Hi, we need a gripper for palletising robots on lines where boxes and bags arrive in turn. At the moment those customers stop to swap tools. I want one combined tool: vacuum cups for the boxes, a pair of jaws that pinches the gathered neck of a bag, and under a second to change from one to the other. We build to order, about 60 a year. Two customers are already waiting, so nothing should hang on slow, expensive tooling. Aim for €6,000 a piece, parts and assembly.

Boxes weigh up to 19 kg and stand up to 300 mm high. The smallest is 500 x 360 mm, and the tool must stay inside that outline because boxes are set edge to edge. Their tops can be uneven by 15 mm, and the board crushes at about 0.3 MPa. Bags weigh up to 5 kg, with necks 10 to 30 mm thick and up to 55 mm wide. The robot accelerates at up to half a g, upward and sideways. Expect a million picks a year in a dusty hall. Keep the tool under 16 kg and within 340 mm below its mounting face. A stop or a loss of air mustn't drop the load at once.

On the robot side there's an adapter plate with a spigot for a 56 H7 bore. On a 125 mm circle (the ISO 9409-1 size) it has four M10 bolts driven from above, and an 18 mm pin midway between two of them. You get air at 4 to 6.5 bar through 8 mm tube, 24 V and the robot's bus. We have CNC mills and lathes, saws, printers and an assembly bench. Welding, laser cutting, casting, grinding, hardening, anodising, extrusion and rubber or plastic moulding we buy in.

The designer's answer:

**What a pick asks for**

A 19 kg box lifted at half a g pulls with 19 × 14.7 = 280 N, or 70 N per cup with four cups. Half a g sideways adds 93 N at the box's middle, 150 mm down. Over a cup pitch of 375 x 250 mm that tips another 19 N onto a cup lengthwise or 28 N crosswise. The worst direction is diagonal, with √(19² + 28²) = 34 N, so the worst cup sees 104 N. Up and sideways together, a 5 kg bag asks the jaws for 5 × √(14.7² + 4.9²) = 78 N of friction.

I choose 77 mm bellows cups at 375 x 250 mm pitch. On paper a 74 mm lip gives 258 N at 60 kPa, but I count on 145 N. After the lift, 4 × 145 − 280 = 300 N still presses the lips on. At an assumed friction of 0.5 that resists 150 N sideways, against 93 N.

**Getting the jaws out of the boxes' way**

For bags the jaw tips hang 82 mm below the cup lips. For boxes they must sit above them, and I want 28 mm there. That makes 110 mm of relative travel.

- A jaw lift that did it all would need a barrel 60 mm longer inside the neck, and the lowered jaws would hang 60 mm further below the rails. The tool would grow from 301 to 421 mm, over the limit of 340.
- Cup posts that did it all would be 50 mm longer, and the jaws would have to follow them down: 351 mm with the same neck.

So I split it: the lift takes 50 mm and the posts 60 mm. They move together, 0.3 s at 200 mm/s.

Air drives everything. The vacuum needs it anyway, and one valve terminal costs less than several electric axes. The posts and the lift share one 32 mm bore, one piston and one barrel extrusion, which also serves the cost aim.

**Meeting uneven cardboard**

Each post goes down until it meets the box. The bellows fold 6 mm, to a hard support inside the cup. The raised tips are then 22 mm above the supports of fully extended posts, which leaves 22 mm for uneven tops.

On a tight box an ejector can reach about 85 kPa, or 366 N per cup. A plain 34 mm support has a face of about 545 mm², so that pull alone would be 0.67 MPa, and it would crush the board. The support therefore spreads to a 52 mm foot below the cup's 46 mm waist, with a face of about 1660 mm². It goes in from below, through the lip.

At 6 bar a post would push with another 452 N, which makes 0.49 MPa even on the wide foot. A regulator holds the down line at 1 bar: 75 N, or 0.05 MPa on landing. With the vacuum it is (75 + 366) / 1660 = 0.27 MPa, if the lip carries none of it.

The cup moves, but its vacuum hose needn't. Each post's rod is hollow and slides over a fixed stand pipe with two O-rings. The gland has a nose that reaches down inside the cup adapter. It puts the rod's bush 29 mm from the piston's wear band when the post is out, and costs no height.

**One piston for two jaws**

Two separate cylinders would not close together, so the neck would end up off centre. Pivoting jaws would change force and angle with the neck's thickness. I use one 40 mm piston that pushes a wedge driver down. Its two rollers run in opposed slots of two base jaws, so 24 mm of piston gives 20 mm at each jaw.

At 6 bar the piston gives 754 N, which is 754 × 1.2 / 2 = 452 N per jaw before friction. The pads sit 69 mm below the guide's middle and tip the slides, so I expect only about 250 N, and 165 N at 4 bar. With a friction of 0.4 the weak case still holds 2 × 165 × 0.4 = 132 N against 78 N.

The base jaws are case-hardened and ground, and a nipple feeds them grease. The rubber pads open to 38 mm. Their hollow is 65 mm long and pinches any neck over 4 mm thick.

**A lift inside the neck**

The lift's barrel stands in a milled centre plate, inside the 98 mm neck. Two 12 mm guide rods keep the clamp square. Half a g sideways on bag and clamp, plus the bag's offset from the lift's axis, puts about 8 N·m on them. With 16 mm between bush centres that is 250 N per bush, or 2 MPa, which a PTFE-lined bush carries. The price is sway: 0.05 mm of play over 26 mm becomes about 0.4 mm each way at the tips. A bag neck doesn't mind.

**A frame that is also the pipework**

Four posts need three lines each. Twelve hoses would snag and take time to fit, so the beams carry the air. Drilling a 4 mm line through a 319 mm beam means 80 diameters of depth. An extrusion has it for nothing, and one 38 x 30 mm section serves all four beams when two are turned over. A tool uses about 1.05 m of it. Milled corner blocks turn the lines round the corners, with O-rings at each face.

Two rails of 40 x 12 mm flat bar carry the load to the head. They set the frame's length, so two blocks at opposite corners take one dowel each in a slot. Pockets lighten the beams from below.

**How the pieces are made**

Sixty a year suits milling and turning from 6061, with stainless 303 for the piston rods, stand pipes and robot flange. The tooling is two extrusion dies and a mould for the pads. Cups, seals, bushes, rollers, valves, sensors and fittings are bought.

**Tubes, stops and lost air**

The terminal holds the ejector and three 5/3 valves, for posts, lift and jaws. Two tubes hang in slack loops to the clamp's carriage. A stop cuts the valves' own 24 V supply: they centre, pilot check valves hold the pistons, and the ejector runs on. If the air fails, the check valves keep the grip for a time and a non-return valve keeps the vacuum.

**Building and servicing it**

Rails, tie plates and end beams go together first, then the long beams with their blocks, the gussets and the posts. The head is built on the bench with the lift inside and screwed onto the rails. Valves and sensors follow, then carriage, clamp and jaws, and last the tubes and the nameplate.

One hollow screw frees a cup, while a pin spanner holds its adapter. Four screws free a pad carrier, and unequal screw pitches let it fit one way only.

**Check against the brief**

- Changeover under 1 s: 0.3 s of travel by calculation; to be tested with the valves.
- 19 kg boxes at half a g: met by calculation on flat tops, 104 N against 145 N at the worst cup. That the ejector reaches 60 kPa at 4 bar is to be tested.
- Inside 500 x 360 mm: met, about 453 x 327 mm. All four cups must land on the box, because one open cup spoils the vacuum. That leaves about 24 and 16 mm of aim on the smallest box.
- Tops uneven by 15 mm: met on landing, with 22 mm. Once lifted, the load pulls the posts out to their stops, so such a box hangs up to 15 mm askew. Over 250 mm that leans a 300 mm box by 18 mm, which doesn't suit setting edge to edge. On a twisted top only two opposite posts reach their stops, and the others still push: (280 + 2 × 75) / 2 = 215 N per cup, over the 145 N. Each post must get a lock that holds it where it landed.
- Board under 0.3 MPa: met by calculation, at 0.05 MPa on landing and 0.27 MPa under the fullest vacuum, if the whole face bears. To be tested on the weakest board, and on uneven tops, where only a part of the support's face may bear; this is the design's main doubt. At 0.3 MPa the 441 N need 1470 mm²; where less bears, the vacuum must be capped: at 60 kPa, 1110 mm² is enough.
- 5 kg bags: to be tested; 132 N against 78 N rests on an estimate of the friction in the jaws' guide.
- Necks 10 to 30 mm thick and 55 mm wide: they fit, with 38 mm of opening and 65 mm of width. The grip on thin ones is to be tested: a 10 mm neck is squeezed by 6 mm at its middle before the pads meet and take the force themselves. The pads' waist is 2 mm deep for that; at 4 mm it would squeeze such a neck by only 2 mm. If a thin neck still doesn't hold 78 N, the waist must be shallower again.
- A million picks a year: to be tested. The spring behind the clamp piston relies on shot-peening.
- Dust: wipers on the piston rods and filters in the cup screws; to be tested.
- Height 340 mm: met, 301 mm.
- Mass 16 kg: first estimate 12 kg, piece by piece nearer 13.8 kg; to be weighed. Terminal and hub have tight room, and catalogue units may be larger and add 0.5 kg.
- Robot side: met, with a 56 H7 bore and, on the 125 mm circle, four M10 threads and 18 H7 holes midway between them.
- Supplies: met for 8 mm tube and 24 V; which bus the robot speaks must be asked before the hub is chosen.
- No drop at a stop: met by the valve logic. On lost air, missed for leaky boxes: without a reservoir they are held only briefly. The cups' line must get a vacuum reservoir, sized by the leakiest board and the time the robot needs to set a box down; it costs room, mass and a slower build-up of vacuum, and a slower release too. Whether the robot's cycle has time for both is to be checked. How long the check valves keep a bag is to be tested.
- €6,000: not costed. Shared bore and extrusions, flat-bar rails and bought valves serve it.
- Quick first units: not shown. They wait for two dies and one mould, whose prices and delivery times must be asked. If the dies are slow, the first beams and barrels must be milled and drilled from bar. The first pads must be cut from rubber block in any case, because the mould waits for the test on thin necks.

**Open points**

- The model that follows doesn't have the vacuum reservoir or the posts' locks yet, and that holds up its release.
- The grip on thin necks must be tested before the pads' mould is ordered.

design.py (build123d, millimetres) builds the pieces and their assembly, and ends with product, the parts list, where each made piece names the folder of its shop programs. Its other words: bodies: what moves as one, the first standing still; joins: how the copies of a body hold; joints: a tree, each at 0 in the pose drawn; stops: copies that meet at the end of a range; loops: pins that close a linkage; springs: their two ends; cables: drawn only; order: each copy with the way it comes from, and how far; show: about six seconds of the product at work; stands: false if it is held, hung or bolted down; mounted: what a wall, door or bench holds; along: threaded on before the wire is fixed; part_of: the larger machine; yearly: how many are made in a year; spec: the ratings, loads, sizes and flows of such a product; drives: what moves each axis; tools: tool points with their payload; tolerances: datums, sizes and fits that matter, by piece. Part 1 of 4:

FILE: design.py
import math
from collections import namedtuple
from functools import cache

from build123d import *


# ---------------------------------------------------------------- Frame
POST_X, POST_Y = 187.5, 125  # half the pitch of the cups
BEAM_W, BEAM_H, BEAM_R, BEAM_Z = 38, 30, 2, 205
BLOCK_HALF, BLOCK_IN, BLOCK_H, BLOCK_CORNER = 23, 28, 31, 3
LONG_BEAM_L, END_BEAM_L = 2 * (POST_X - BLOCK_IN), 2 * (POST_Y - BLOCK_HALF)
# Places in a beam's section, outward and upward from its middle.
END_SCREW, END_DOWEL = (9.5, 5), (11, -8.5)
LONG_SCREW, LONG_DOWEL = [(u, -v) for u, v in (END_SCREW, END_DOWEL)]  # the same extrusion turned over, so the two screws pass each other in the block
CORNER_HOLE, DOWEL_HOLE, DOWEL_FLOAT = 9, 6, 2  # in the blocks: for the screws, depth for the dowels, and travel in a left block's slot
VACUUM_WAY, DOWN_WAY, UP_WAY = (-1, 0), (-12, -8), (-12, 8)  # vacuum, posts down, posts up
VACUUM_D, AIR_D, PORT_SEAT = 7, 4, 14.2
LONG_POCKET, END_POCKET, BEAM_FLOOR = (270, -7.5, 14), (150, 5, 16.5), 2.5  # lightening from below: length, inner and outer wall
RAIL_W, RAIL_T, RAIL_IN, RAIL_Z = 40, 12, 27, 207
RAIL_TOP, RAIL_RIB, RAIL_EDGE = RAIL_Z + RAIL_T, 38, 62  # screw lines on the inner and the outer rib
CHANNEL, LEAD_CLIPS = (18, 30, 5), (-60, 0, 95)  # the leads' channel under each rail (walls from its inner edge, depth), and its clips
RAIL_GROOVE = (19, 25, 4)  # on top, likewise
TIE_T, TIE_L, TIE_H, TIE_SCREWS = 7, 168, 26, (-76, -21, 21, 76)
RAIL_L = 2 * (POST_X - BEAM_W / 2 - TIE_T)
BAR_X, BAR_W, BAR_H, BAR_L = -77, 22, 14, 211
BAR_POCKETS, BAR_FLOOR = [(-102, -45), (-31, 1), (45, 102)], 2.5
RISER_X, RISER_W, RISER_H, RISER_L = 131, 14, 12, 92
RISER_TUBES, RISER_SCREW = (-11.5, 0, 11.5), 21.5
GUSSET_T, GUSSET_H, GUSSET_SCREW, GUSSET_SIDE_Z = 34, 22, 11.5, 10
SHORT_GUSSET, LONG_GUSSET = (21, 11, 11, 9), (50, 2, 22, 15)  # length, height of the tip, length of the heel, place of the side screw
NAME_W, NAME_H, NAME_T, NAME_R, NAME_Z = 96, 34, 1.52, 4, 217
NAME_HOLE, NAME_SCREWS = 3.4, [(x, z) for x in (-43, 43) for z in (-8.5, 10.5)]
STOP_AT, STOP_W, STOP_T = (-58, -RAIL_EDGE), 16, 4  # a stop for the cross bar

# ---------------------------------------------------------------- Cylinders: posts and lift share bore and piston, and all six the rod's size
BORE, ROD_D, ROD_HOLE, ROD_THREAD, POST_STROKE, LIFT_STROKE = 32, 16, 16.5, 14, 60, 50
ROD_FLATS, KEY_DEPTH, KEY_SLOT, SPANNER_FLATS = 13, 3, 23, 10  # a piston rod's foot is keyed in a slot so deep and long; the other rods take a spanner
BARREL_W, BARREL_L, LIFT_BARREL_L, BARREL_R, TIE_AT = 46, 64, 62, 4, 18.5
SPIGOT_D, SPIGOT_H, SPIGOT_SEAT = 34.5, 4, 38.4  # recess that centres a post's barrel in each cover, and the O-ring's seat round it
GROOVE_W, GROOVE_DEPTH, FLUTE_W = 5, 3.5, 18
T_SLOT = (7, 1.3)  # undercut at the floor of a switch groove
PASSAGE = (12, 19.5)  # air ways in the barrel's wall
PORT_OFFSET = 5  # where air enters the bore, beside the bumper
PISTON_PLAY, PISTON_L, BUMPER_T = 0.3, 10, 1
# A piston's grooves: root diameter under the bore, start, width. The band lies on the metal at both sides of the magnet
SEAL_GROOVE, BAND_GROOVE, MAGNET_GROOVE = (3.4, 1, 2.65), (3, 4.5, 4.5), (7, 5.75, 2)
WIPER_D, WIPER_H, WIPER_LIP = 22, 4, 1  # each rod seal snaps in behind a lip, which holds it against the air
SEAL_STACK = WIPER_H + 2 * WIPER_LIP
BUSH_D, BUSH_L, GLAND_NOSE_D, GLAND_NOSE_L = 18, 15, 26, 26  # the nose holds the bush 29 from the band of a post that is out
SPANNER_D, SPANNER_DEPTH, PISTON_SPANNER, ADAPTER_SPANNER = 3, 3, 10, 17.5  # holes for a pin spanner, and their radii
FACE_RING, FACE_GROOVE, SEAT_DEPTH, SMALL_SEAT = 34, (16.7, 18.8), 1.15, (5.4, 0.8)  # O-ring seats
END_W, END_D, END_R, END_T, GLAND_PAD = 66, 56, 12, 11, 2
END_SCREWS = [(x, y) for x in (-28.5, 28.5) for y in (-7, 7)]
GLAND_WAY_Z, GLAND_PORT, NOTCH_W, NOTCH_DEPTH, NOTCH_H, TIE_SPACER = 6.5, 8, 15, 4.5, 8, 4
GLAND_Z = BEAM_Z - BARREL_L - END_T - GLAND_PAD
ADAPTER_D = 42  # it rises between the tie screws' heads and spacers, clear of their float
ADAPTER_H, ADAPTER_EDGE, ADAPTER_GAP = 15.5, 0.8, 0.5
ADAPTER_NECK, ADAPTER_WEB, STUD_HOLE, FOOT_SEAT = 30, 2, 10, 12.4  # it reaches through the cup's floor; its web and O-ring lie under the rod
ADAPTER_FLOOR = ADAPTER_H - GLAND_NOSE_L  # these heights count from the cup's top
ADAPTER_END = ADAPTER_FLOOR - KEY_DEPTH - ADAPTER_WEB
CUP_D, CUP_FOLD, CUP_NECK, CUP_H = 77, 73, 46, 30
CUP_SQUEEZED, CUP_TRAVEL = 3.4, 6  # the cup's 4 mm floor under its support; how far the bellows fold
SUPPORT_D, SUPPORT_FLANGE, SUPPORT_WEB, SUPPORT_SINK, SUPPORT_SLOT = 34, 39, 1.5, 17, (4, 2)
SUPPORT_FOOT = (52, 1.2, 6.2)  # it spreads the load on the board, below the cup's waist: diameter, heights of its rim and of its cone
STUD_SEAT, STUD_L = ADAPTER_END - SUPPORT_WEB, 11
CUP_Z = GLAND_Z - ADAPTER_GAP - ADAPTER_H
POST_PISTON_Z, POST_ROD_Z = BEAM_Z + SPIGOT_H - BUMPER_T - PISTON_L, CUP_Z + ADAPTER_FLOOR - KEY_DEPTH
POST_ROD_L = POST_PISTON_Z - POST_ROD_Z
PIPE_D, PIPE_BORE, PIPE_L, PIPE_SEAT, ROD_BORE = 8, 6, 90, 6, 8.8
PIPE_GROOVE, PIPE_SEALS = (11.3, 2.5), (12, 16)  # diameter and width; how far down the rod; the lower ring also wipes

# ---------------------------------------------------------------- Head: centre plate, neck, flange and lift
CENTRE_W, CENTRE_D, CENTRE_T, CENTRE_R, PILOT_D, PILOT_H = 100, 106, 11, 6, 90, 3
CENTRE_H = RAIL_T + CENTRE_T
CENTRE_SCREW_X, LIFT_FLOOR, LIFT_PORT_Z, LIFT_PORT_Y = 31, 9, 4.5, (-PASSAGE[0], 2)
BASE_W, BASE_H, BASE_CORNER, BASE_BLEND, BASE_SCREW, NECK_NOTCH = 110, 20, 14, 6, 40.5, 1.5
NECK_D, NECK_H, NECK_ROOM, NECK_PLUG = 98, 58, (43.5, 27), (-9, 10.8)  # room: its radius and half its width
NECK_Z = RAIL_Z + CENTRE_H
FLANGE_D, FLANGE_T, FLANGE_BORE, FLANGE_PCD, FLANGE_TURN = 160, 16, 56, 125, 15
# The robot's adapter plate has a spigot for the H7 bore, a pin for an 18 H7 hole, and four M10 bolts that are driven from above.
FLANGE_LARGE, FLANGE_SMALL, FLANGE_SINK, FLANGE_RECESS = 18, 10, 12, 3
FLANGE_SCREWS, FLANGE_DOWEL = [(x, y) for x in (-16, 16) for y in (-34, 34)], (0, -41)
FLANGE_SCREW_SEAT, FLANGE_RELIEF = 22.5, (51, 74, 6)  # relief underneath: radii and depth
FLANGE_Z = NECK_Z + NECK_H - FLANGE_RECESS
CAP_T, CAP_SEAT = 8, 4
GUIDE_D, GUIDE_L, GUIDE_SEAT, GUIDES = 12, 85, 3, [(-33, 12), (33, 12)]
GUIDE_BUSH, GUIDE_BUSH_L, GUIDE_FLATS_L = 14, 10, 4  # the flats stay above the upper bush
CARRIAGE_Z, CARRIAGE_T, CARRIAGE_X, CARRIAGE_FRONT, NOSE_D = 145, 10, (-72, 64), -17, 50
LIFT_ROD_L = RAIL_Z + LIFT_FLOOR + BUMPER_T - CARRIAGE_Z - CARRIAGE_T + KEY_DEPTH

# ---------------------------------------------------------------- Clamp
CLAMP_Y, BODY_W, BODY_H, BODY_Z, BODY_CORNER = -20, 52, 58, 76, 3.5
CLAMP_BORE, CLAMP_STROKE, JAW_STROKE = 40, 24, 20  # the wedge gains 1.2; a jaw gives about 250 N at 6 bar and 165 N at 4 bar, after friction
BODY_LIP_D, BODY_LIP_H, END_GAP = 43, 5.5, 0.5  # the gap lets the air round the lip and under the piston
CLAMP_PISTON_Z = BODY_Z + BODY_H + BODY_LIP_H + END_GAP - PISTON_L
BODY_FLOOR = CLAMP_PISTON_Z - CLAMP_STROKE - END_GAP - BODY_Z
BODY_ROOM = BODY_FLOOR - SEAL_STACK
BODY_PORT, BODY_SCREW, BODY_DOWEL_Z, BODY_SCREW_SINK = (16, 31.5), (18.5, 21), 9, 2  # the ports lie clear of the bore
CARTRIDGE_D, CARTRIDGE_SEAT, TOP_WAY = 12, 7, (-15.5, 22)  # cavities for the push-in cartridges; where the closing air rises
TOP_T, TOP_SCREW, BOSS_D, BOSS_H, TOP_RING, COVER_SET_BACK = 8, 21.5, 22, 14, 46.6, 0.4
SPRING_D, SPRING_WIRE, SPRING_L, SPRING_FREE, SPRING_COILS, SPRING_PIN = 16.5, 1.1, 14.5, 54, 7, (11.5, 5)
BOTTOM_W, BOTTOM_FRONT, BOTTOM_T = 36, -19, 6
BOTTOM_PAD_W, BOTTOM_FLOOR = 20, 1.5  # a pad between the screw heads takes the end of the wedge's travel
BOTTOM_SCREWS = [(x, y) for x in (-14, 14) for y in (-14, 16)]
ARM_W, ARM_T, BLADE_W, BLADE_T, BLADE_H = 16, 8, 27, 8, 53  # wedge driver
STRIP_W, STRIP_T, STRIP_PROUD, BLADE_PLAY = 5, 1, 0.25, 0.15  # the blade runs on four bearing strips
PIN_D, PIN_L, PIN_Z, ROLLER_D, ROLLER_W = 7, 28, 22, 16, 7.8  # each base jaw has its own needle roller on the pin
PLAY = 0.1  # in the flat guides, which run in PTFE grease
DRIVER_Z = BODY_Z + BODY_ROOM - END_GAP - ARM_T
BOTTOM_POCKET = BODY_Z - DRIVER_Z + CLAMP_STROKE
CLAMP_ROD_L = CLAMP_PISTON_Z - DRIVER_Z - ARM_T
HOUSING_W, HOUSING_Z, HOUSING_WEB, RIBS_W, LEDGE_W, LEDGE_H = 112, 66, 4.5, 47, 36, 10
HOUSING_Y, HOUSING_H = CLAMP_Y + BODY_W / 2, CARRIAGE_Z - HOUSING_Z
GREASE_AT, GREASE_BOSS, GREASE_GROOVE = (35.5, 20), (10, 2), (4, 1)  # the nipple feeds slides and rollers while the jaws are shut
SLIDE_T, SLIDE_H, SLIDE_X, FOOT_W, FOOT_H = 8, 50, (-24, 60), 18, 63  # base jaws
SLIDE_WINDOW, SLIDE_WINDOW_AT = 22, (42, 31)  # lightens them
HOUSING_T = BLADE_T + HOUSING_WEB + 2 * SLIDE_T
SLIDE_Y, SLIDE_Z = HOUSING_Y + HOUSING_T - SLIDE_T, HOUSING_Z + LEDGE_H
REAR_T, REAR_TONGUE = 5, 64
LEAD_X, LEAD_Z, LEAD_HOLE = (-33, 33), 69, 11  # holes that pass the plugs of the two jaw switches
REAR_SCREWS, TONGUE_SCREWS = [(-47, LEAD_Z), (47, LEAD_Z), (-10, LEDGE_H / 2), (10, LEDGE_H / 2)], (-22, 0, 22)
JAW_L, JAW_H, JAW_Z, SEAM_X, JAW_FRONT_X, JAW_REAR_X, JAW_BLEND = 82, 64, 32, 43, 66, 60, 4
JAW_HOLLOW, JAW_SCREW_X, JAW_SCREW_Z = (-61, -38, -17, 46.5), 51, 14  # hollow: its start, middle and end, and the x of its floor
PAD_SCREWS = [(-70, 21, 61), (-8, 23, 59.5)]  # place along the jaw, half pitch, seat of the head; the pitches differ, so a carrier fits one way only
TARGET_AT = (54.5, -14.5)  # a steel screw on the right jaw, for the switch above it
PAD_BACK, PAD_LAND, PAD_FLARE, PAD_EDGE = 34, 5, 7, 1.5
PAD_HOLLOW, PAD_WAIST = 10.5, 2  # depth of the hollow at the pad's edges, and at half its height
PAD_SQUEEZE = 1  # the pads meet before the wedge reaches its stop
PAD_FACE = JAW_STROKE - PAD_SQUEEZE
HOSE_X, HOSE_D, HOSE_BORE, HOSE_SEAT = (-62, 44), 8, 5.5, 11  # the largest hose whose fittings have room here
HOSE_Y, HOSE_Z = CLAMP_Y + BODY_PORT[0], BODY_Z + BODY_PORT[1]
PROBE_AT = (56, 6.5)

# ---------------------------------------------------------------- Valves, hub and fittings
MANIFOLD_W, MANIFOLD_FOOT, MANIFOLD_H, MANIFOLD_Y = 21, 10, 34, (-50, 26)
MANIFOLD_X, MANIFOLD_Z = RISER_X - BAR_W / 2, RAIL_TOP + RISER_H
VALVE_Y, VALVE_W, VALVE_L, VALVE_H = (-41, -25, -9, 7), 15.6, 40, 16
JAW_PORTS, JAW_PORT_Z, UP_PORT, DOWN_PORT_X = (1, 18), 25, (9, 7), 131
UP_PORT_X = 125
INLET_AT, INLET_W, INLET_H, INLET_PORT_Z, INLET_EYE_Z, INLET_OFF = (97, RAIL_EDGE), 20, 45, 25, 38, -2
HUB_X, HUB_W, HUB_H, HUB_L, HUB_SCREW, HUB_TRUNK = -138, 22, 13, 132, 31.5, 16  # it hangs under the rails
PLUG_L = 26
VACUUM_SWITCH_AT, LIFT_SWITCH_AT = (68, -RAIL_EDGE), (BAR_X, 12)

# ---------------------------------------------------------------- Standard parts
G18, G14 = 9.73, 13.16  # ISO 228 pipe threads G1/8 and G1/4
PITCH = {3: 0.5, 4: 0.7, 5: 0.8, 6: 1, 8: 1.25, 10: 1.5, ROD_THREAD: 1, G18: 0.907, G14: 1.337}
CAP_HEAD = {3: (5.5, 2.5), 4: (7, 3), 5: (8.5, 4), 6: (10, 5), 8: (13, 6)}  # ISO 4762: head, key
BUTTON_HEAD = {3: (5.7, 1.65, 2), 4: (7.6, 2.2, 2.5), 8: (14, 4.4, 5)}  # ISO 7380: head, height, key
SUNK_HEAD = {4: (8.96, 2.5), 5: (11.2, 3), 6: (13.44, 4)}  # ISO 10642: head, key
DRILL_POINT = math.tan(math.radians(20))
LEAD_IN, TIGHT, PRESS, SLIP = 0.4, -0.02, -0.03, 0.03  # pin holes are reamed so much under or over size
UP, DOWN, LEFT, RIGHT, FRONT, BACK = (0, 0, 1), (0, 0, -1), (-1, 0, 0), (1, 0, 0), (0, -1, 0), (0, 1, 0)
ON, UNDER = (Align.CENTER, Align.CENTER, Align.MIN), (Align.CENTER, Align.CENTER, Align.MAX)

# ---------------------------------------------------------------- Holes and helpers
Drilling = namedtuple("Drilling", "kind at along d depth through", defaults=[False])


def square(half):
    return [(x, y) for x in (-half, half) for y in (-half, half)]


def pilot(hole):
    """Diameter and depth of the drill that goes ahead of a tap or a reamer."""
    if hole.kind == "tap":
        return round(hole.d - PITCH[hole.d] + 0.01, 1), hole.depth + (0 if hole.through else 1.5 * PITCH[hole.d] + 0.2)
    return round(hole.d - (0.2 if hole.d < 13 else 0.5), 1), hole.depth + (0 if hole.through else 0.7)


def tapped(at, along, d, screw, through=False):
    """A thread for a screw that goes in so far; through: a thread right through that thickness."""
    return Drilling("tap", at, along, d, screw if through else screw + 1.5 * PITCH[d] + 0.1, through)


def seal_groove(face):
    """The groove for a rod seal, behind the face at that height."""
    return Drilling("groove", (0, 0, face + WIPER_LIP), UP, WIPER_D, WIPER_H)


def spanner_holes(radius, face, along):
    return [Drilling("drill", (x, 0, face), along, SPANNER_D, SPANNER_DEPTH) for x in (-radius, radius)]


def spigot_holes(face, along):
    """A cover's recess for the barrel, with the O-ring's seat at its mouth."""
    return [Drilling("seat", (0, 0, face), along, SPIGOT_SEAT, SEAT_DEPTH), Drilling("bore", (0, 0, face + along[2] * SEAT_DEPTH), along, SPIGOT_D, SPIGOT_H - SEAT_DEPTH)]


def hole_profile(hole):
    r = hole.d / 2
    if hole.kind == "sink":
        return [(0, 0), (r, 0), (0, r)]
    if hole.kind in ("seat", "groove"):
        return [(0, 0), (r, 0), (r, hole.depth), (0, hole.depth)]
    mouth = [(r + LEAD_IN, 0), (r, LEAD_IN)] if hole.kind in ("ream", "bore") else [(r, 0)]
    if hole.through or hole.kind == "bore":
        return [(0, 0), *mouth, (r, hole.depth), (0, hole.depth)]
    if hole.kind == "drill":
        return [(0, 0), *mouth, (r, hole.depth), (0, hole.depth + r * DRILL_POINT)]
    d, depth = pilot(hole)
    return [(0, 0), *mouth, (r, hole.depth), (d / 2, hole.depth), (d / 2, depth), (0, depth + d / 2 * DRILL_POINT)]


def turned(profile):
    """A body of revolution about z from (radius, height) points."""
    with BuildPart() as body:
        with BuildSketch(Plane.XZ):
            with BuildLine():
                Polyline(*profile, close=True)
            make_face()
        revolve(axis=Axis.Z)
    return body.part


def drill(holes):
    """Cuts a table of holes from the part that is being built."""
    for hole in holes:
        add(seat(hole.at, hole.along) * turned(hole_profile(hole)), mode=Mode.SUBTRACT)


def outline(points, radii=()):
    """A flat face through points; radii: (corner numbers, radius)."""
    with BuildSketch() as face:
        with BuildLine():
            Polyline(*points, close=True)
        make_face()
        for corners, radius in radii:
            fillet([v for v in face.vertices() if any(math.dist((v.X, v.Y), points[k]) < 1e-6 for k in corners)], radius)
    return face.sketch


def cut_square(width, corner):
    with BuildSketch() as face:
        Rectangle(width, width)
        chamfer(face.vertices(), corner)
    return face.sketch


def face_groove(z, amount):
    """The groove for the O-ring that seals an end of the lift's barrel."""
    with BuildSketch(Plane.XY.offset(z)) as ring:
        Circle(FACE_GROOVE[1])
        Circle(FACE_GROOVE[0], mode=Mode.SUBTRACT)
    extrude(ring.sketch, amount, dir=UP, mode=Mode.SUBTRACT)


def flats(across, z, amount):
    """Cuts two flats on the rod that is being built."""
    with BuildSketch(Plane.XY.offset(z)) as sides:
        Rectangle(2 * ROD_D, 2 * ROD_D)
        Rectangle(2 * ROD_D, across, mode=Mode.SUBTRACT)
    extrude(sides.sketch, amount, dir=UP, mode=Mode.SUBTRACT)


def key_slot(face):
    """Takes the flats at a piston rod's foot, so the rod can't spin while its screw is driven."""
    with BuildSketch(Plane.XY.offset(face)) as slot:
        SlotOverall(KEY_SLOT, ROD_FLATS + PLAY)
    extrude(slot.sketch, KEY_DEPTH, dir=DOWN, mode=Mode.SUBTRACT)


def seat(at, way=UP):
    """The place of a part whose own z points that way."""
    return Location(Plane(at, x_dir=BACK if abs(way[0]) > 0.999 else Vector(RIGHT) - Vector(way).normalized() * Vector(way).normalized().X, z_dir=way))


# ---------------------------------------------------------------- Frame pieces
def corner_block_holes(hand):
    mid, inner, outer = BEAM_H / 2, -hand * BLOCK_IN, hand * BLOCK_HALF
    inward, outward = (-hand, 0, 0), (hand, 0, 0)
    way_x = hand * DOWN_WAY[0]
    on_end = lambda p: (hand * p[0], BLOCK_HALF, mid + p[1])
    on_side = lambda p: (inner, -p[0], mid + p[1])
    return [
        Drilling("drill", (hand * END_SCREW[0], -BLOCK_HALF, mid + END_SCREW[1]), BACK, CORNER_HOLE, 2 * BLOCK_HALF, True),
        Drilling("drill", (outer, -LONG_SCREW[0], mid + LONG_SCREW[1]), inward, CORNER_HOLE, BLOCK_HALF + BLOCK_IN, True),
        *([Drilling("ream", on_end(END_DOWEL), FRONT, 5 + SLIP, DOWEL_HOLE)] if hand > 0 else []),
        Drilling("ream", on_side(LONG_DOWEL), outward, 5 + SLIP, DOWEL_HOLE),
        *spigot_holes(0, UP),
        # Vacuum: from the end beam to the stand pipe and the test coupling
        Drilling("seat", on_end(VACUUM_WAY), FRONT, 11.2, SEAT_DEPTH),
        Drilling("drill", on_end(VACUUM_WAY), FRONT, VACUUM_D, BLOCK_HALF + 1),
        Drilling("seat", (0, 0, BLOCK_H), DOWN, 20, 0.8),
        tapped((0, 0, BLOCK_H - 0.8), DOWN, 6, 5),
        Drilling("drill", (0, 0, BLOCK_H - 0.8), DOWN, 5, BLOCK_H - SPIGOT_H - PIPE_SEAT),
        Drilling("ream", (0, 0, SPIGOT_H), UP, PIPE_D + PRESS, PIPE_SEAT),
        # The posts' two air lines turn the corner and drop to the barrel
        *[Drilling("seat", on_end(p), FRONT, 8.2, SEAT_DEPTH) for p in (DOWN_WAY, UP_WAY)],
        *[Drilling("seat", on_side(p), outward, 8.2, SEAT_DEPTH) for p in (DOWN_WAY, UP_WAY)],
        *[Drilling("drill", on_side(p), outward, AIR_D, BLOCK_IN + p[0] + 0.5) for p in (DOWN_WAY, UP_WAY)],
        Drilling("drill", on_end(DOWN_WAY), FRONT, AIR_D, BLOCK_HALF - PORT_OFFSET + 2),
        Drilling("drill", on_end(UP_WAY), FRONT, AIR_D, BLOCK_HALF + PASSAGE[1] + 1),
        Drilling("drill", (way_x, PORT_OFFSET, SPIGOT_H), UP, 2.5, mid + DOWN_WAY[1] - SPIGOT_H),
        Drilling("drill", (way_x, -PASSAGE[1], 0), UP, 2.5, mid + UP_WAY[1]),
        *[Drilling("seat", (way_x, y, 0), UP, *SMALL_SEAT) for y in (-PASSAGE[1], PASSAGE[1])],
        *[tapped((x, y, 0), UP, 5, 9) for x, y in square(TIE_AT)],
    ]


DOWEL_SLOT_AT = (-END_DOWEL[0], BLOCK_HALF, BEAM_H / 2 + END_DOWEL[1])


def corner_block(hand):
    with BuildPart() as block:
        with BuildSketch() as plan:
            with Locations((hand * (BLOCK_HALF - BLOCK_IN) / 2, 0)):
                Rectangle(BLOCK_HALF + BLOCK_IN, 2 * BLOCK_HALF)
            chamfer(plan.vertices(), BLOCK_CORNER)
        extrude(amount=BLOCK_H)
        chamfer(block.edges().group_by(Axis.Z)[-1], 0.8)
        if hand < 0:  # the rails set the frame's length, so one dowel of each side floats in a slot
            with BuildSketch(Plane(DOWEL_SLOT_AT, x_dir=RIGHT, z_dir=FRONT)):
                SlotCenterToCenter(DOWEL_FLOAT, 5 + SLIP)
            extrude(amount=DOWEL_HOLE, mode=Mode.SUBTRACT)
        drill(corner_block_holes(hand))
    return block.part


def make_right_corner_block():
    return corner_block(1)


def make_left_corner_block():
    return corner_block(-1)


def beam_section(screw, dowel):
    """One extrusion for all four beams: x points out of the frame."""
    with BuildSketch() as section:
        RectangleRounded(BEAM_W, BEAM_H, BEAM_R)
        for at, d in [(screw, 6.8), (dowel, 4.6), (DOWN_WAY, AIR_D), (UP_WAY, AIR_D), (VACUUM_WAY, VACUUM_D)]:
            with Locations(at):
                Circle(d / 2, mode=Mode.SUBTRACT)
    return section.sketch


def long_beam_section():
    return beam_section(LONG_SCREW, LONG_DOWEL)


def end_beam_section():
    return beam_section(END_SCREW, END_DOWEL)


def beam_end_holes(length, screw, dowel, engaged):
    """Beams lie along x, with +y out of the frame."""
    return [hole for end in (-1, 1) for hole in (tapped((end * length / 2, *screw), (-end, 0, 0), 8, engaged), Drilling("ream", (end * length / 2, *dowel), (-end, 0, 0), 5 + TIGHT, 9))]


def gusset_holes_in_beam(reach):
    return [tapped((end * (reach - BARREL_W / 2 - GUSSET_SCREW), 0, -BEAM_H / 2), UP, 5, 7) for end in (-1, 1)]


REAR_BEAM_HOLES = [*beam_end_holes(LONG_BEAM_L, LONG_SCREW, LONG_DOWEL, 14), *gusset_holes_in_beam(POST_X)]
FRONT_BEAM_HOLES = [
    *REAR_BEAM_HOLES,
    *[tapped((x, BEAM_W / 2, NAME_Z + z - BEAM_Z - BEAM_H / 2), FRONT, 3, BEAM_W / 2 - LONG_POCKET[2], True) for x, z in NAME_SCREWS],
    *[tapped((-x, -BEAM_W / 2, way[1]), BACK, 5, 4) for x, way in ((UP_PORT_X, UP_WAY), (DOWN_PORT_X, DOWN_WAY))],
]
END_BEAM_HOLES = [
    *beam_end_holes(END_BEAM_L, END_SCREW, END_DOWEL, 19),
    *gusset_holes_in_beam(POST_Y),
    *[tapped((x, -BEAM_W / 2, 0), BACK, 6, 9) for x in TIE_SCREWS],
    Drilling("seat", (0, -BEAM_W / 2, 0), BACK, PORT_SEAT, SEAT_DEPTH),
    Drilling("drill", (0, -BEAM_W / 2, 0), BACK, 6, BEAM_W / 2 + VACUUM_WAY[0] - 0.5),
]


def beam(section, length, pocket, holes):
    pocket_l, inner, outer = pocket
    with BuildPart() as bar:
        with BuildSketch(Plane.YZ):
            add(section)
        extrude(amount=length / 2, both=True)
        with BuildSketch(Plane.XY.offset(-BEAM_H / 2)):
            with Locations((0, (inner + outer) / 2)):
                RectangleRounded(pocket_l, outer - inner, 0.45 * (outer - inner))
        extrude(amount=BEAM_H - BEAM_FLOOR, mode=Mode.SUBTRACT)
        drill(holes)
    return bar.part


def make_front_beam():
    return beam(long_beam_section(), LONG_BEAM_L, LONG_POCKET, FRONT_BEAM_HOLES)


def make_rear_beam():
    return beam(long_beam_section(), LONG_BEAM_L, LONG_POCKET, REAR_BEAM_HOLES)


def make_end_beam():
    return beam(end_beam_section(), END_BEAM_L, END_POCKET, END_BEAM_HOLES)


def rail_holes(side):
    rib, edge = side * (RAIL_RIB - RAIL_IN), side * (RAIL_EDGE - RAIL_IN)
    holes = [tapped((end * RAIL_L / 2, y, RAIL_T / 2), (-end, 0, 0), 5, 13) for end in (-1, 1) for y in (rib, edge)]
    for x, sink in ((-CENTRE_SCREW_X, 6.5), (CENTRE_SCREW_X, 6.5), (BAR_X, 4), (RISER_X, 4)):
        holes += [Drilling("seat", (x, rib, 0), UP, 10.5, sink), Drilling("drill", (x, rib, 0), UP, 6.6, RAIL_T, True)]
    holes += [Drilling("drill", (x, y - side * RAIL_IN, 0), UP, 10.5, RAIL_T, True) for x, y in FLANGE_SCREWS if side * y > 0]  # to change the flange
    holes.append(tapped((HUB_X, side * (HUB_SCREW - RAIL_IN), 0), UP, 4, RAIL_T, True))
    if side > 0:
        return holes + [Drilling("drill", (INLET_AT[0] + x, edge, 0), UP, 4.5, RAIL_T, True) for x in (-5, 5)]
    return holes + [tapped((STOP_AT[0], edge, 0), UP, 6, RAIL_T, True), *[tapped((VACUUM_SWITCH_AT[0] + x, edge, 0), UP, 4, RAIL_T, True) for x in (-7, 7)]]


def rail(side):
    """Flat bar, measured from its inner, lower edge: a groove on top, and a channel below between two ribs."""
    with BuildPart() as bar:
        with Locations((0, side * RAIL_W / 2, 0)):
            Box(RAIL_L, RAIL_W, RAIL_T, align=ON)
        for (near, far, depth), z, align in ((CHANNEL, 0, ON), (RAIL_GROOVE, RAIL_T, UNDER)):
            with Locations((0, side * (near + far) / 2, z)):
                Box(RAIL_L, far - near, depth, align=align, mode=Mode.SUBTRACT)
        drill(rail_holes(side))
    return bar.part


def make_front_rail():
    return rail(-1)


def make_rear_rail():
    return rail(1)


TIE_RAIL_SCREWS = [(side * x, RAIL_Z + RAIL_T / 2 - BEAM_Z) for side in (-1, 1) for x in (RAIL_RIB, RAIL_EDGE)]
TIE_PLATE_HOLES = [
    tapped((0, BEAM_H / 2, 0), UP, G18, TIE_T, True),  # the vacuum fitting seats on the open face, where a spanner reaches it
    *[Drilling("drill", (x, BEAM_H / 2, TIE_T), DOWN, 6.6, TIE_T, True) for x in TIE_SCREWS],
    *[hole for x, y in TIE_RAIL_SCREWS for hole in (Drilling("drill", (x, y, TIE_T), DOWN, 5.5, TIE_T, True), Drilling("sink", (x, y, TIE_T), DOWN, SUNK_HEAD[5][0] + 0.4, 0))],
]


def make_tie_plate():
    with BuildPart() as plate:
        with BuildSketch():
            with Locations((0, TIE_H / 2)):
                RectangleRounded(TIE_L, TIE_H, 3)
        extrude(amount=TIE_T)
        drill(TIE_PLATE_HOLES)
    return plate.part


CROSS_BAR_HOLES = [*[tapped((0, y, 0), UP, 6, 8) for y in (-RAIL_RIB, RAIL_RIB)], *[tapped((0, LIFT_SWITCH_AT[1] + y, 0), UP, 3, 6) for y in (-6, 6)]]
RISER_HOLES = [
    *[tapped((0, y, RISER_H), DOWN, 6, RISER_H, True) for y in (-RAIL_RIB, RAIL_RIB)],
    *[Drilling("drill", (0, y, RISER_H), DOWN, 8.5, RISER_H, True) for y in RISER_TUBES],
    *[Drilling("drill", (0, y, RISER_H), DOWN, 4.5, RISER_H, True) for y in (-RISER_SCREW, RISER_SCREW)],
]


def make_cross_bar():
    with BuildPart() as bar:
        Box(BAR_W, BAR_L, BAR_H, align=ON)
        with BuildSketch():  # lightening pockets
            for start, end in BAR_POCKETS:
                with Locations((0, (start + end) / 2)):
                    RectangleRounded(BAR_W - 5, end - start, 5)
        extrude(amount=BAR_H - BAR_FLOOR, mode=Mode.SUBTRACT)
        drill(CROSS_BAR_HOLES)
    return bar.part


def make_valve_riser():
    with BuildPart() as riser:
        Box(RISER_W, RISER_L, RISER_H, align=ON)
        drill(RISER_HOLES)
    return riser.part


def gusset_holes(sizes):
    return [
        Drilling("seat", (GUSSET_SCREW, 0, -GUSSET_H), UP, 9.5, 4),
        Drilling("drill", (GUSSET_SCREW, 0, 0), DOWN, 5.5, GUSSET_H, True),
        *[tapped((sizes[3], side * GUSSET_T / 2, -GUSSET_SIDE_Z), (0, -side, 0), 8, 8.2) for side in (-1, 1)],  # fixing points for the user's hose clips; their screws hold nothing else
    ]


def gusset(sizes):
    length, tip, heel, _ = sizes
    side = outline([(0, 0), (0, -GUSSET_H), (heel, -GUSSET_H), (length, -tip), (length, 0)], [((2, 3), 2)])
    with BuildPart() as brace:
        with BuildSketch(Plane.XZ):
            add(side)
        extrude(amount=GUSSET_T / 2, both=True)
        drill(gusset_holes(sizes))
    return brace.part


def make_short_gusset():
    return gusset(SHORT_GUSSET)


def make_long_gusset():
    return gusset(LONG_GUSSET)


def make_nameplate():
    with BuildPart() as plate:
        with BuildSketch():
            RectangleRounded(NAME_W, NAME_H, NAME_R)
            with Locations(*NAME_SCREWS):
                Circle(NAME_HOLE / 2, mode=Mode.SUBTRACT)
        extrude(amount=NAME_T)
    return plate.part


INLET_HOLES = [
    *[tapped((x, 0, 0), UP, 4, 8) for x in (-5, 5)],
    tapped((INLET_OFF, INLET_W / 2, INLET_PORT_Z), FRONT, G18, 6),
    Drilling("drill", (INLET_OFF, INLET_W / 2, INLET_PORT_Z), FRONT, 8.8, INLET_W / 2 + 5.5),
    tapped((INLET_W / 2, INLET_OFF, INLET_PORT_Z), LEFT, 6, 5),
    Drilling("drill", (INLET_W / 2, INLET_OFF, INLET_PORT_Z), LEFT, 5, INLET_W / 2 + 1.5),
    Drilling("drill", (INLET_W / 2, INLET_OFF, INLET_EYE_Z), LEFT, 10, INLET_W, True),
]


def make_inlet_block():
    """Takes the robot's air hose; its eye carries the vacuum tube."""
    with BuildPart() as block:
        Box(INLET_W, INLET_W, INLET_H, align=ON)
        fillet(block.edges().filter_by(Axis.Y).group_by(Axis.Z)[-1].sort_by(Axis.X)[0], 7)
        drill(INLET_HOLES)
    return block.part


# ---------------------------------------------------------------- Cylinder pieces
def barrel_section(bore):
    with BuildSketch() as section:
        RectangleRounded(BARREL_W, BARREL_W, BARREL_R)
        with PolarLocations(BARREL_W / 2, 4):
            Rectangle(2, FLUTE_W, mode=Mode.SUBTRACT)
            Rectangle(2 * GROOVE_DEPTH, GROOVE_W, mode=Mode.SUBTRACT)
        with PolarLocations(BARREL_W / 2 - GROOVE_DEPTH + T_SLOT[1] / 2, 4):
            Rectangle(T_SLOT[1], T_SLOT[0], mode=Mode.SUBTRACT)
        fillet([v for v in section.vertices() if min(abs(v.X), abs(v.Y)) < FLUTE_W / 2 + 0.1], 0.4)
        Circle(bore / 2, mode=Mode.SUBTRACT)
        with Locations(*square(TIE_AT)):
            Circle(2.75, mode=Mode.SUBTRACT)
        with Locations(*[(i * a, j * b) for a, b in (PASSAGE, PASSAGE[::-1]) for i, j in square(1)]):
            Circle(1.5, mode=Mode.SUBTRACT)
    return section.sketch


SPIGOT_R, SPIGOT_L, SPIGOT_EDGE = (SPIGOT_D - 0.04) / 2, SPIGOT_H - 0.2, 0.3


def make_barrel():
    """A post's barrel. It stands on its shoulders, and its spigots hold bush, bore and stand pipe on one axis."""
    section = barrel_section(BORE)
    with BuildPart() as barrel:
        extrude(section, BARREL_L)
        with BuildSketch(Plane.XY.offset(-SPIGOT_L), Plane.XY.offset(BARREL_L)):
            Circle(SPIGOT_R)
            Circle(BORE / 2, mode=Mode.SUBTRACT)
        extrude(amount=SPIGOT_L)
        ends = barrel.edges().group_by(Axis.Z)
        chamfer(ends[0] + ends[-1], SPIGOT_EDGE)
    return barrel.part


def make_lift_barrel():
    section = barrel_section(BORE)
    with BuildPart() as barrel:
        extrude(section, LIFT_BARREL_L)
        chamfer(barrel.edges().filter_by(GeomType.CIRCLE).filter_by(lambda e: abs(e.radius - BORE / 2) < 0.01), LEAD_IN)
    return barrel.part


END_FLANGE_HOLES = [Drilling("drill", (x, y, END_T), DOWN, 4.5, END_T, True) for x, y in END_SCREWS]


def make_end_flange():
    """Clocks the barrel on the gland plate."""
    with BuildPart() as flange:
        with BuildSketch():
            RectangleRounded(END_W, END_D, END_R)
            RectangleRounded(BARREL_W + 0.3, BARREL_W + 0.3, BARREL_R, mode=Mode.SUBTRACT)
        extrude(amount=END_T)
        chamfer(flange.edges().group_by(Axis.Z)[-1], 0.5)
        drill(END_FLANGE_HOLES)
    return flange.part


GLAND_H = END_T + GLAND_PAD
GLAND_FLOOR, BUSH_Z = GLAND_H - SPIGOT_H, SEAL_STACK - GLAND_NOSE_L
GLAND_HOLES = [
    *spigot_holes(GLAND_H, DOWN),
    Drilling("bore", (0, 0, GLAND_FLOOR), DOWN, BUSH_D, GLAND_FLOOR - BUSH_Z),
    Drilling("drill", (0, 0, -GLAND_NOSE_L), UP, ROD_HOLE, SEAL_STACK, True),
    seal_groove(-GLAND_NOSE_L),
    *[Drilling("drill", (x, y, GLAND_H), DOWN, 5.5, GLAND_H, True) for x, y in square(TIE_AT)],
    *[tapped((x, y, END_T), DOWN, 4, END_T, True) for x, y in END_SCREWS],
    # The return air comes down the barrel's wall and crosses to the bore
    *[Drilling("seat", (-PASSAGE[0], y, GLAND_H), DOWN, *SMALL_SEAT) for y in (-PASSAGE[1], PASSAGE[1])],
    *[Drilling("drill", (-PASSAGE[0], side * y, z), DOWN, 2, z - GLAND_WAY_Z) for side in (-1, 1) for y, z in ((PASSAGE[1], GLAND_H), (GLAND_PORT, GLAND_FLOOR))],
    *[Drilling("drill", (-PASSAGE[0], side * END_D / 2, GLAND_WAY_Z), (0, -side, 0), 3.3, END_D / 2 - GLAND_PORT + 1.5) for side in (-1, 1)],
    *[tapped((x, side * END_D / 2, GLAND_WAY_Z), (0, -side, 0), 4, 5) for side in (-1, 1) for x in (-PASSAGE[0], PASSAGE[0])],
]


def make_gland_plate():
    with BuildPart() as gland:
        with BuildSketch():
            RectangleRounded(END_W, END_D, END_R)
        extrude(amount=END_T)
        with BuildSketch(Plane.XY.offset(END_T)):
            RectangleRounded(BARREL_W, BARREL_W, BARREL_R)
        extrude(amount=GLAND_PAD)
        with BuildSketch(Plane.XY.offset(END_T)):  # notches to lever the end flange off
            with Locations((0, -END_D / 2), (0, END_D / 2)):
                RectangleRounded(NOTCH_W, 2 * NOTCH_DEPTH, 2.5)
        extrude(amount=-NOTCH_H, mode=Mode.SUBTRACT)
        Cylinder(GLAND_NOSE_D / 2, GLAND_NOSE_L, align=UNDER)  # inside the cup adapter
        chamfer(gland.edges().group_by(Axis.Z)[0], LEAD_IN)
        drill(GLAND_HOLES)
    return gland.part


PISTON_HOLES, ADAPTER_HOLES = spanner_holes(PISTON_SPANNER, PISTON_L, DOWN), spanner_holes(ADAPTER_SPANNER, ADAPTER_H, DOWN)


def piston(bore):
    with BuildPart() as disc:
        Cylinder((bore - PISTON_PLAY) / 2, PISTON_L, align=ON)
        chamfer(disc.edges().filter_by(GeomType.CIRCLE), LEAD_IN)
        for under, start, width in (SEAL_GROOVE, BAND_GROOVE, MAGNET_GROOVE):
            with BuildSketch(Plane.XY.offset(start)):
                Circle(bore)
                Circle((bore - under) / 2, mode=Mode.SUBTRACT)
            extrude(amount=width, mode=Mode.SUBTRACT)
        Cylinder(ROD_THREAD / 2, PISTON_L, align=ON, mode=Mode.SUBTRACT)
        drill(PISTON_HOLES)
    return disc.part


def make_piston():
    return piston(BORE)


def make_clamp_piston():
    return piston(CLAMP_BORE)


RELIEF_W, ROD_FIT = 2, 0.05  # thread relief; what the rods are under their bushes
ROD_R, THREAD_R, THREAD_RELIEF_R, ROD_FLATS_L = (ROD_D - ROD_FIT) / 2, ROD_THREAD / 2, 6.2, KEY_DEPTH + 0.5


def piston_end(length):
    """The upper end of each rod: shoulder, relief and the M14 x 1 thread for the piston."""
    top = length + PISTON_L
    return [(ROD_R, length - 0.3), (ROD_R - 0.3, length), (THREAD_RELIEF_R, length), (THREAD_RELIEF_R, length + RELIEF_W), (THREAD_R, length + RELIEF_W), (THREAD_R, top - 0.7), (THREAD_R - 0.7, top)]


ROD_FOOT = [(ROD_R - LEAD_IN, 0), (ROD_R, LEAD_IN)]
STUD_THREAD = tapped((0, 0, 0), UP, G18, STUD_L - SUPPORT_WEB - ADAPTER_WEB)


def make_post_rod():
    """Hollow: it slides over the stand pipe, 0.4 clear of it all round, and leads the vacuum to the cup."""
    top, (groove, width) = POST_ROD_L + PISTON_L, PIPE_GROOVE
    blank = turned([(0, 0), *ROD_FOOT, *piston_end(POST_ROD_L), (0, top)])
    with BuildPart() as rod:
        add(blank)
        flats(ROD_FLATS, 0, ROD_FLATS_L)
        Cylinder(ROD_BORE / 2, top, align=ON, mode=Mode.SUBTRACT)
        drill([STUD_THREAD])
        with Locations(*[(0, 0, top - down) for down in PIPE_SEALS]):
            Cylinder(groove / 2, width, align=UNDER, mode=Mode.SUBTRACT)
    return rod.part


def make_stand_pipe():
    """Ground outside, for the seals that run on it."""
    with BuildPart() as pipe:
        Cylinder(PIPE_D / 2, PIPE_L, align=ON)
        chamfer(pipe.edges().filter_by(GeomType.CIRCLE), LEAD_IN)
        Cylinder(PIPE_BORE / 2, PIPE_L, align=ON, mode=Mode.SUBTRACT)
    return pipe.part


def adapter_outside():
    """From the rod's side down to the end of the neck."""
    r, neck, edge = ADAPTER_D / 2, ADAPTER_NECK / 2, ADAPTER_EDGE
    return [(r - edge, ADAPTER_H), (r, ADAPTER_H - edge), (r, edge), (r - edge, 0), (neck, 0), (neck, ADAPTER_END + LEAD_IN), (neck - LEAD_IN, ADAPTER_END)]


def adapter_inside():
    r, ring_floor = GLAND_NOSE_D / 2 + ADAPTER_GAP, ADAPTER_FLOOR - KEY_DEPTH - SMALL_SEAT[1]
    return [(r + LEAD_IN, ADAPTER_H), (r, ADAPTER_H - LEAD_IN), (r, ADAPTER_FLOOR), (FOOT_SEAT / 2, ADAPTER_FLOOR), (FOOT_SEAT / 2, ring_floor), (STUD_HOLE / 2, ring_floor)]


def make_cup_adapter():
    """A shell round the gland's nose. With the post out, a pin spanner in its top holds the rod while a cup is changed."""
    blank = turned([*adapter_outside(), (STUD_HOLE / 2, ADAPTER_END), *reversed(adapter_inside())])
    with BuildPart() as adapter:
        add(blank)
        key_slot(ADAPTER_FLOOR)
        drill(ADAPTER_HOLES)
    return adapter.part


SUPPORT_Z = CUP_TRAVEL - CUP_H


def support_outside():
    """From the face that meets the box up to the cup's floor."""
    r, flange, top = SUPPORT_D / 2, SUPPORT_FLANGE / 2, -CUP_SQUEEZED
    foot, rim, cone = SUPPORT_FOOT[0] / 2, SUPPORT_Z + SUPPORT_FOOT[1], SUPPORT_Z + SUPPORT_FOOT[2]
    return [(foot - 0.5, SUPPORT_Z), (foot, SUPPORT_Z + 0.5), (foot, rim), (r, cone), (r, top - 3.5), (flange, top - 2), (flange, top - LEAD_IN), (flange - LEAD_IN, top)]


def support_inside():
    r, top = (ADAPTER_NECK + PLAY) / 2, -CUP_SQUEEZED
    return [(r + LEAD_IN, top), (r, top - LEAD_IN), (r, ADAPTER_END), (STUD_HOLE / 2, ADAPTER_END)]


def support_sink():
    r = SUPPORT_SINK / 2
    return [(r + LEAD_IN, SUPPORT_Z), (r, SUPPORT_Z + LEAD_IN), (r, STUD_SEAT), (STUD_HOLE / 2, STUD_SEAT)]


def make_cup_support():
    blank = turned([*support_outside(), *support_inside(), *reversed(support_sink())])
    with BuildPart() as support:
        add(blank)
        with Locations((0, 0, SUPPORT_Z)):  # the air's way while a box lies on it
            Box(CUP_D, *SUPPORT_SLOT, align=ON, mode=Mode.SUBTRACT)
    return support.part


# ---------------------------------------------------------------- Head pieces
LIFT_WAY = (PASSAGE[1], -PASSAGE[0])
CENTRE_TOP = CENTRE_H + PILOT_H
CENTRE_HOLES = [
    Drilling("drill", (0, 0, 0), UP, ROD_HOLE, LIFT_FLOOR, True),
    seal_groove(0),
    *[Drilling("ream", (x, y, CENTRE_TOP), DOWN, GUIDE_BUSH, CENTRE_TOP, True) for x, y in GUIDES],
    *[tapped((x, y, 0), UP, 5, LIFT_FLOOR, True) for x, y in square(TIE_AT)],
    *[tapped((x, y, CENTRE_H), DOWN, 8, CENTRE_T, True) for x, y in square(BASE_SCREW)],
    *[tapped((i * CENTRE_SCREW_X, j * RAIL_RIB, CENTRE_H), DOWN, 6, CENTRE_T, True) for i, j in square(1)],
    *[hole for x, y in FLANGE_SCREWS for hole in (Drilling("drill", (x, y, CENTRE_TOP), DOWN, 6.6, CENTRE_TOP - RAIL_T, True), Drilling("seat", (x, y, RAIL_T), UP, 10.5, FLANGE_SCREW_SEAT - RAIL_T))],
    # The lift's two ports: one to the barrel's wall and the cap, one under the piston
    *[tapped((CENTRE_W / 2, y, LIFT_PORT_Z), LEFT, 5, 4) for y in LIFT_PORT_Y],
    *[hole for x, y in (LIFT_WAY, (14, LIFT_PORT_Y[1])) for hole in (Drilling("drill", (CENTRE_W / 2, y, LIFT_PORT_Z), LEFT, 3.3, CENTRE_W / 2 - x + 1), Drilling("drill", (x, y, LIFT_FLOOR), DOWN, 2.5, LIFT_FLOOR - LIFT_PORT_Z))],
    Drilling("seat", (*LIFT_WAY, LIFT_FLOOR), DOWN, *SMALL_SEAT),
]


def make_centre_plate():
    """Sits on the rails, carries the neck, and is the lift cylinder's lower cover and guide."""
    with BuildPart() as plate:
        with BuildSketch():
            RectangleRounded(CENTRE_W, 2 * RAIL_IN - 0.4, 3)
        extrude(amount=RAIL_T)
        with BuildSketch(Plane.XY.offset(RAIL_T)):
            RectangleRounded(CENTRE_W, CENTRE_D, CENTRE_R)
        extrude(amount=CENTRE_T)
        with Locations((0, 0, CENTRE_H)):
            Cylinder((PILOT_D - 0.1) / 2, PILOT_H, align=ON)
        with BuildSketch(Plane.XY.offset(LIFT_FLOOR)):
            RectangleRounded(BARREL_W + 0.3, BARREL_W + 0.3, BARREL_R)
        extrude(amount=CENTRE_TOP, mode=Mode.SUBTRACT)
        chamfer(plate.edges().group_by(Axis.Z)[-1], LEAD_IN)
        face_groove(LIFT_FLOOR, -SEAT_DEPTH)
        drill(CENTRE_HOLES)
    return plate.part


NECK_HOLES = [
    Drilling("seat", (0, 0, 0), UP, PILOT_D, PILOT_H + 0.2),
    *[Drilling("drill", (x, y, BASE_H), DOWN, 9, BASE_H, True) for x, y in square(BASE_SCREW)],
    *[Drilling("drill", (x, y, NECK_H), DOWN, 6.6, NECK_H, True) for x, y in FLANGE_SCREWS],
    Drilling("ream", (*FLANGE_DOWEL, NECK_H), DOWN, 6 + TIGHT, 10),
    tapped((BASE_W / 2, *NECK_PLUG), LEFT, G14, 15, True),  # plugged: a spare outlet for leads that come through the robot's wrist
]


def make_neck():
    base = cut_square(BASE_W, BASE_CORNER)
    with BuildPart() as neck:
        extrude(base, BASE_H)
        fillet(neck.edges().filter_by(Axis.Z), BASE_BLEND)
        chamfer(neck.edges().group_by(Axis.Z)[-1], 1)
        Cylinder(NECK_D / 2, NECK_H, align=ON)
        chamfer(neck.edges().group_by(Axis.Z)[-1], 0.5)
        with BuildSketch() as room:  # for the lift's barrel and guide rods
            Rectangle(2 * NECK_ROOM[0], 2 * NECK_ROOM[1])
            with Locations((0, NECK_ROOM[0] / 2)):
                Rectangle(20, NECK_ROOM[0])
            Circle(NECK_ROOM[0], mode=Mode.INTERSECT)
            fillet(room.vertices(), 6.5)
        extrude(amount=NECK_H, mode=Mode.SUBTRACT)
        with BuildSketch():  # notch to lever it off its pilot
            with Locations((0, -BASE_W / 2)):
                RectangleRounded(26, 10, 3.5)
        extrude(amount=NECK_NOTCH, mode=Mode.SUBTRACT)
        drill(NECK_HOLES)
    return neck.part


def polar(radius, angle):
    return radius * math.cos(math.radians(angle)), radius * math.sin(math.radians(angle))


FLANGE_SPOTS, FLANGE_WEB = [(*polar(FLANGE_PCD / 2, FLANGE_TURN + 45 * k), FLANGE_T) for k in range(8)], FLANGE_T - FLANGE_RELIEF[2]

FLANGE_HOLES = [
    *[Drilling("ream", at, DOWN, FLANGE_LARGE, FLANGE_WEB, True) for at in FLANGE_SPOTS[0::2]],
    *[hole for at in FLANGE_SPOTS[1::2] for hole in (tapped(at, DOWN, FLANGE_SMALL, FLANGE_WEB, True), Drilling("sink", at, DOWN, FLANGE_SINK, 0))],
    *[tapped((x, y, FLANGE_RECESS), UP, 6, 6.5) for x, y in FLANGE_SCREWS],
    Drilling("ream", (*FLANGE_DOWEL, FLANGE_RECESS), UP, 6 + SLIP, 7),
]
FLANGE_RIM_HOLE = tapped((*polar(FLANGE_D / 2, FLANGE_TURN - 90), FLANGE_T / 2), (*polar(-1, FLANGE_TURN - 90), 0), 6, (FLANGE_D - FLANGE_PCD) / 2 - 6, True)  # to lock the adapter's pin
FLANGE_RIM_SINK, FLANGE_EDGE, FLANGE_SEAT_D = 8.5, 0.8, NECK_D + 0.08


def make_robot_flange():
    with BuildPart() as flange:
        Cylinder(FLANGE_D / 2, FLANGE_T, align=ON)
        Cylinder(FLANGE_BORE / 2, FLANGE_T, align=ON, mode=Mode.SUBTRACT)
        Cylinder(FLANGE_SEAT_D / 2, FLANGE_RECESS, align=ON, mode=Mode.SUBTRACT)
        rims = flange.edges().filter_by(GeomType.CIRCLE).group_by(Axis.Z)
        chamfer(rims[0] + rims[-1], FLANGE_EDGE)
        with BuildSketch():
            Circle(FLANGE_RELIEF[1])
            Circle(FLANGE_RELIEF[0], mode=Mode.SUBTRACT)
        extrude(amount=FLANGE_RELIEF[2], mode=Mode.SUBTRACT)
        drill([*FLANGE_HOLES, FLANGE_RIM_HOLE, FLANGE_RIM_HOLE._replace(kind="sink", d=FLANGE_RIM_SINK)])
    return flange.part


BALL_D = 2.5
LIFT_CAP_HOLES = [
    *[Drilling("drill", (x, y, 0), UP, 5.5, CAP_SEAT, True) for x, y in square(TIE_AT)],
    Drilling("seat", (*LIFT_WAY, 0), UP, *SMALL_SEAT),
    *[Drilling("drill", (x, LIFT_WAY[1], 0), UP, 2, CAP_T / 2) for x in (LIFT_WAY[0], PORT_OFFSET)],
    Drilling("ream", (BARREL_W / 2, LIFT_WAY[1], CAP_T / 2), LEFT, BALL_D + PRESS, 2.8),  # shut by a pressed ball
    Drilling("drill", (BARREL_W / 2, LIFT_WAY[1], CAP_T / 2), LEFT, 2.3, BARREL_W / 2 - PORT_OFFSET + 1.5),
]


def make_lift_cap():
    with BuildPart() as cap:
        with BuildSketch():
            RectangleRounded(BARREL_W, BARREL_W, BARREL_R)
        extrude(amount=CAP_T)
        with BuildSketch(Plane.XY.offset(CAP_SEAT)):  # room for the ties' heads
            with Locations(*square(TIE_AT + 5.6)):
                RectangleRounded(20, 20, 4.4)
        extrude(amount=CAP_T, mode=Mode.SUBTRACT)
        face_groove(0, SEAT_DEPTH)
        drill(LIFT_CAP_HOLES)
    return cap.part


ROD_END_HOLE = tapped((0, 0, 0), UP, 6, 13)


def make_lift_rod():
    blank = turned([(0, 0), *ROD_FOOT, *piston_end(LIFT_ROD_L), (0, LIFT_ROD_L + PISTON_L)])
    with BuildPart() as rod:
        add(blank)
        flats(ROD_FLATS, 0, ROD_FLATS_L)
        drill([ROD_END_HOLE])
    return rod.part


GUIDE_ROD_D = GUIDE_D - ROD_FIT


def make_guide_rod():
    with BuildPart() as rod:
        Cylinder(GUIDE_ROD_D / 2, GUIDE_L, align=ON)
        chamfer(rod.edges().filter_by(GeomType.CIRCLE), LEAD_IN)
        flats(SPANNER_FLATS, GUIDE_L, -GUIDE_FLATS_L)
        drill([ROD_END_HOLE])
    return rod.part


CARRIAGE_BACK = HOUSING_Y + HOUSING_T
CARRIAGE_HOLES = [
    Drilling("drill", (0, CLAMP_Y, 0), UP, BOSS_D + 0.5, CARRIAGE_T, True),
    *[hole for x, y in [(0, 0), *GUIDES] for hole in (Drilling("drill", (x, y, 0), UP, 6.6, CARRIAGE_T, True), Drilling("sink", (x, y, 0), UP, SUNK_HEAD[6][0] + 0.4, 0))],
    *[Drilling("seat", (x, y, CARRIAGE_T), DOWN, GUIDE_D, GUIDE_SEAT) for x, y in GUIDES],
    *[tapped((x, CARRIAGE_BACK, CARRIAGE_T / 2), FRONT, 5, 11) for x in TONGUE_SCREWS],
    tapped((*PROBE_AT, 0), UP, 6, CARRIAGE_T, True),
    # The jaws' air crosses the carriage from its rear edge
    *[hole for x in HOSE_X for hole in (tapped((x, CARRIAGE_BACK, CARRIAGE_T / 2), FRONT, 5, 4), Drilling("drill", (x, CARRIAGE_BACK, CARRIAGE_T / 2), FRONT, 4.2, CARRIAGE_BACK - HOSE_Y), tapped((x, HOSE_Y, 0), UP, 5, 4))],
]


def make_carriage():
    left, right = CARRIAGE_X
    plate = outline([(left, CARRIAGE_FRONT), (right, CARRIAGE_FRONT), (right, CARRIAGE_BACK), (left, CARRIAGE_BACK)], [((0,), 8), ((1,), 16), ((2, 3), 3)])
    with BuildPart() as carriage:
        with BuildSketch() as plan:
            add(plate)
            with Locations((0, CLAMP_Y)):
                Circle(NOSE_D / 2)
            fillet([v for v in plan.vertices() if abs(v.Y - CARRIAGE_FRONT) < 0.01 and abs(v.X) < NOSE_D], 7)
        extrude(amount=CARRIAGE_T)
        key_slot(CARRIAGE_T)
        drill(CARRIAGE_HOLES)
    return carriage.part


# ---------------------------------------------------------------- Clamp pieces
BODY_GROOVE, BODY_FLUTE, FLUTE_DEPTH, BODY_EDGE = 2.7, 22, 0.8, 0.3
BODY_LIPS = [  # the edges of grooves and flute, which a hand meets
    *[(i * BODY_W / 2, j * GROOVE_W / 2) for i, j in square(1)],
    *[(side * width / 2, depth - BODY_W / 2) for side in (-1, 1) for width, depth in ((BODY_FLUTE, 0), (GROOVE_W, FLUTE_DEPTH))],
]
PORT_FLOOR, LOW_WAY = BODY_W / 2 - CARTRIDGE_SEAT, (6, BODY_FLOOR - 2.1)  # x and z of the opening air's way under the bore
BODY_HOLES = [
    Drilling("bore", (0, 0, BODY_H + BODY_LIP_H), DOWN, CLAMP_BORE, BODY_H + BODY_LIP_H - BODY_FLOOR),
    Drilling("drill", (0, 0, 0), UP, ROD_HOLE, BODY_FLOOR, True),
    seal_groove(BODY_ROOM),
    *[tapped((x, y, BODY_H), DOWN, 4, 8) for x, y in square(TOP_SCREW)],
    *[tapped((x, y, 0), UP, 4, 6) for x, y in BOTTOM_SCREWS],
    *[hole for x in (-BODY_SCREW[0], BODY_SCREW[0]) for hole in (
        Drilling("seat", (x, -BODY_W / 2, BODY_SCREW[1]), BACK, 10.5, BODY_SCREW_SINK),
        Drilling("drill", (x, -BODY_W / 2, BODY_SCREW[1]), BACK, 6.6, BODY_W, True),
        Drilling("ream", (x, BODY_W / 2, BODY_DOWEL_Z), FRONT, 4 + SLIP, 5),
    )],
    *[Drilling("bore", (side * BODY_W / 2, *BODY_PORT), (-side, 0, 0), CARTRIDGE_D, CARTRIDGE_SEAT) for side in (-1, 1)],
    # From the right port to below the piston, and from the left one up to the cover
    Drilling("drill", (PORT_FLOOR, BODY_PORT[0], LOW_WAY[1]), LEFT, 2.5, PORT_FLOOR - LOW_WAY[0] + 1),
    Drilling("drill", (LOW_WAY[0], BODY_PORT[0], BODY_FLOOR), DOWN, 3, BODY_FLOOR - LOW_WAY[1]),
    Drilling("drill", (-PORT_FLOOR, TOP_WAY[1] - 1.5, BODY_PORT[1]), RIGHT, 2.5, PORT_FLOOR + TOP_WAY[0] + 1),
    Drilling("drill", (*TOP_WAY, BODY_H), DOWN, 3, BODY_H - BODY_PORT[1] + 1),
]
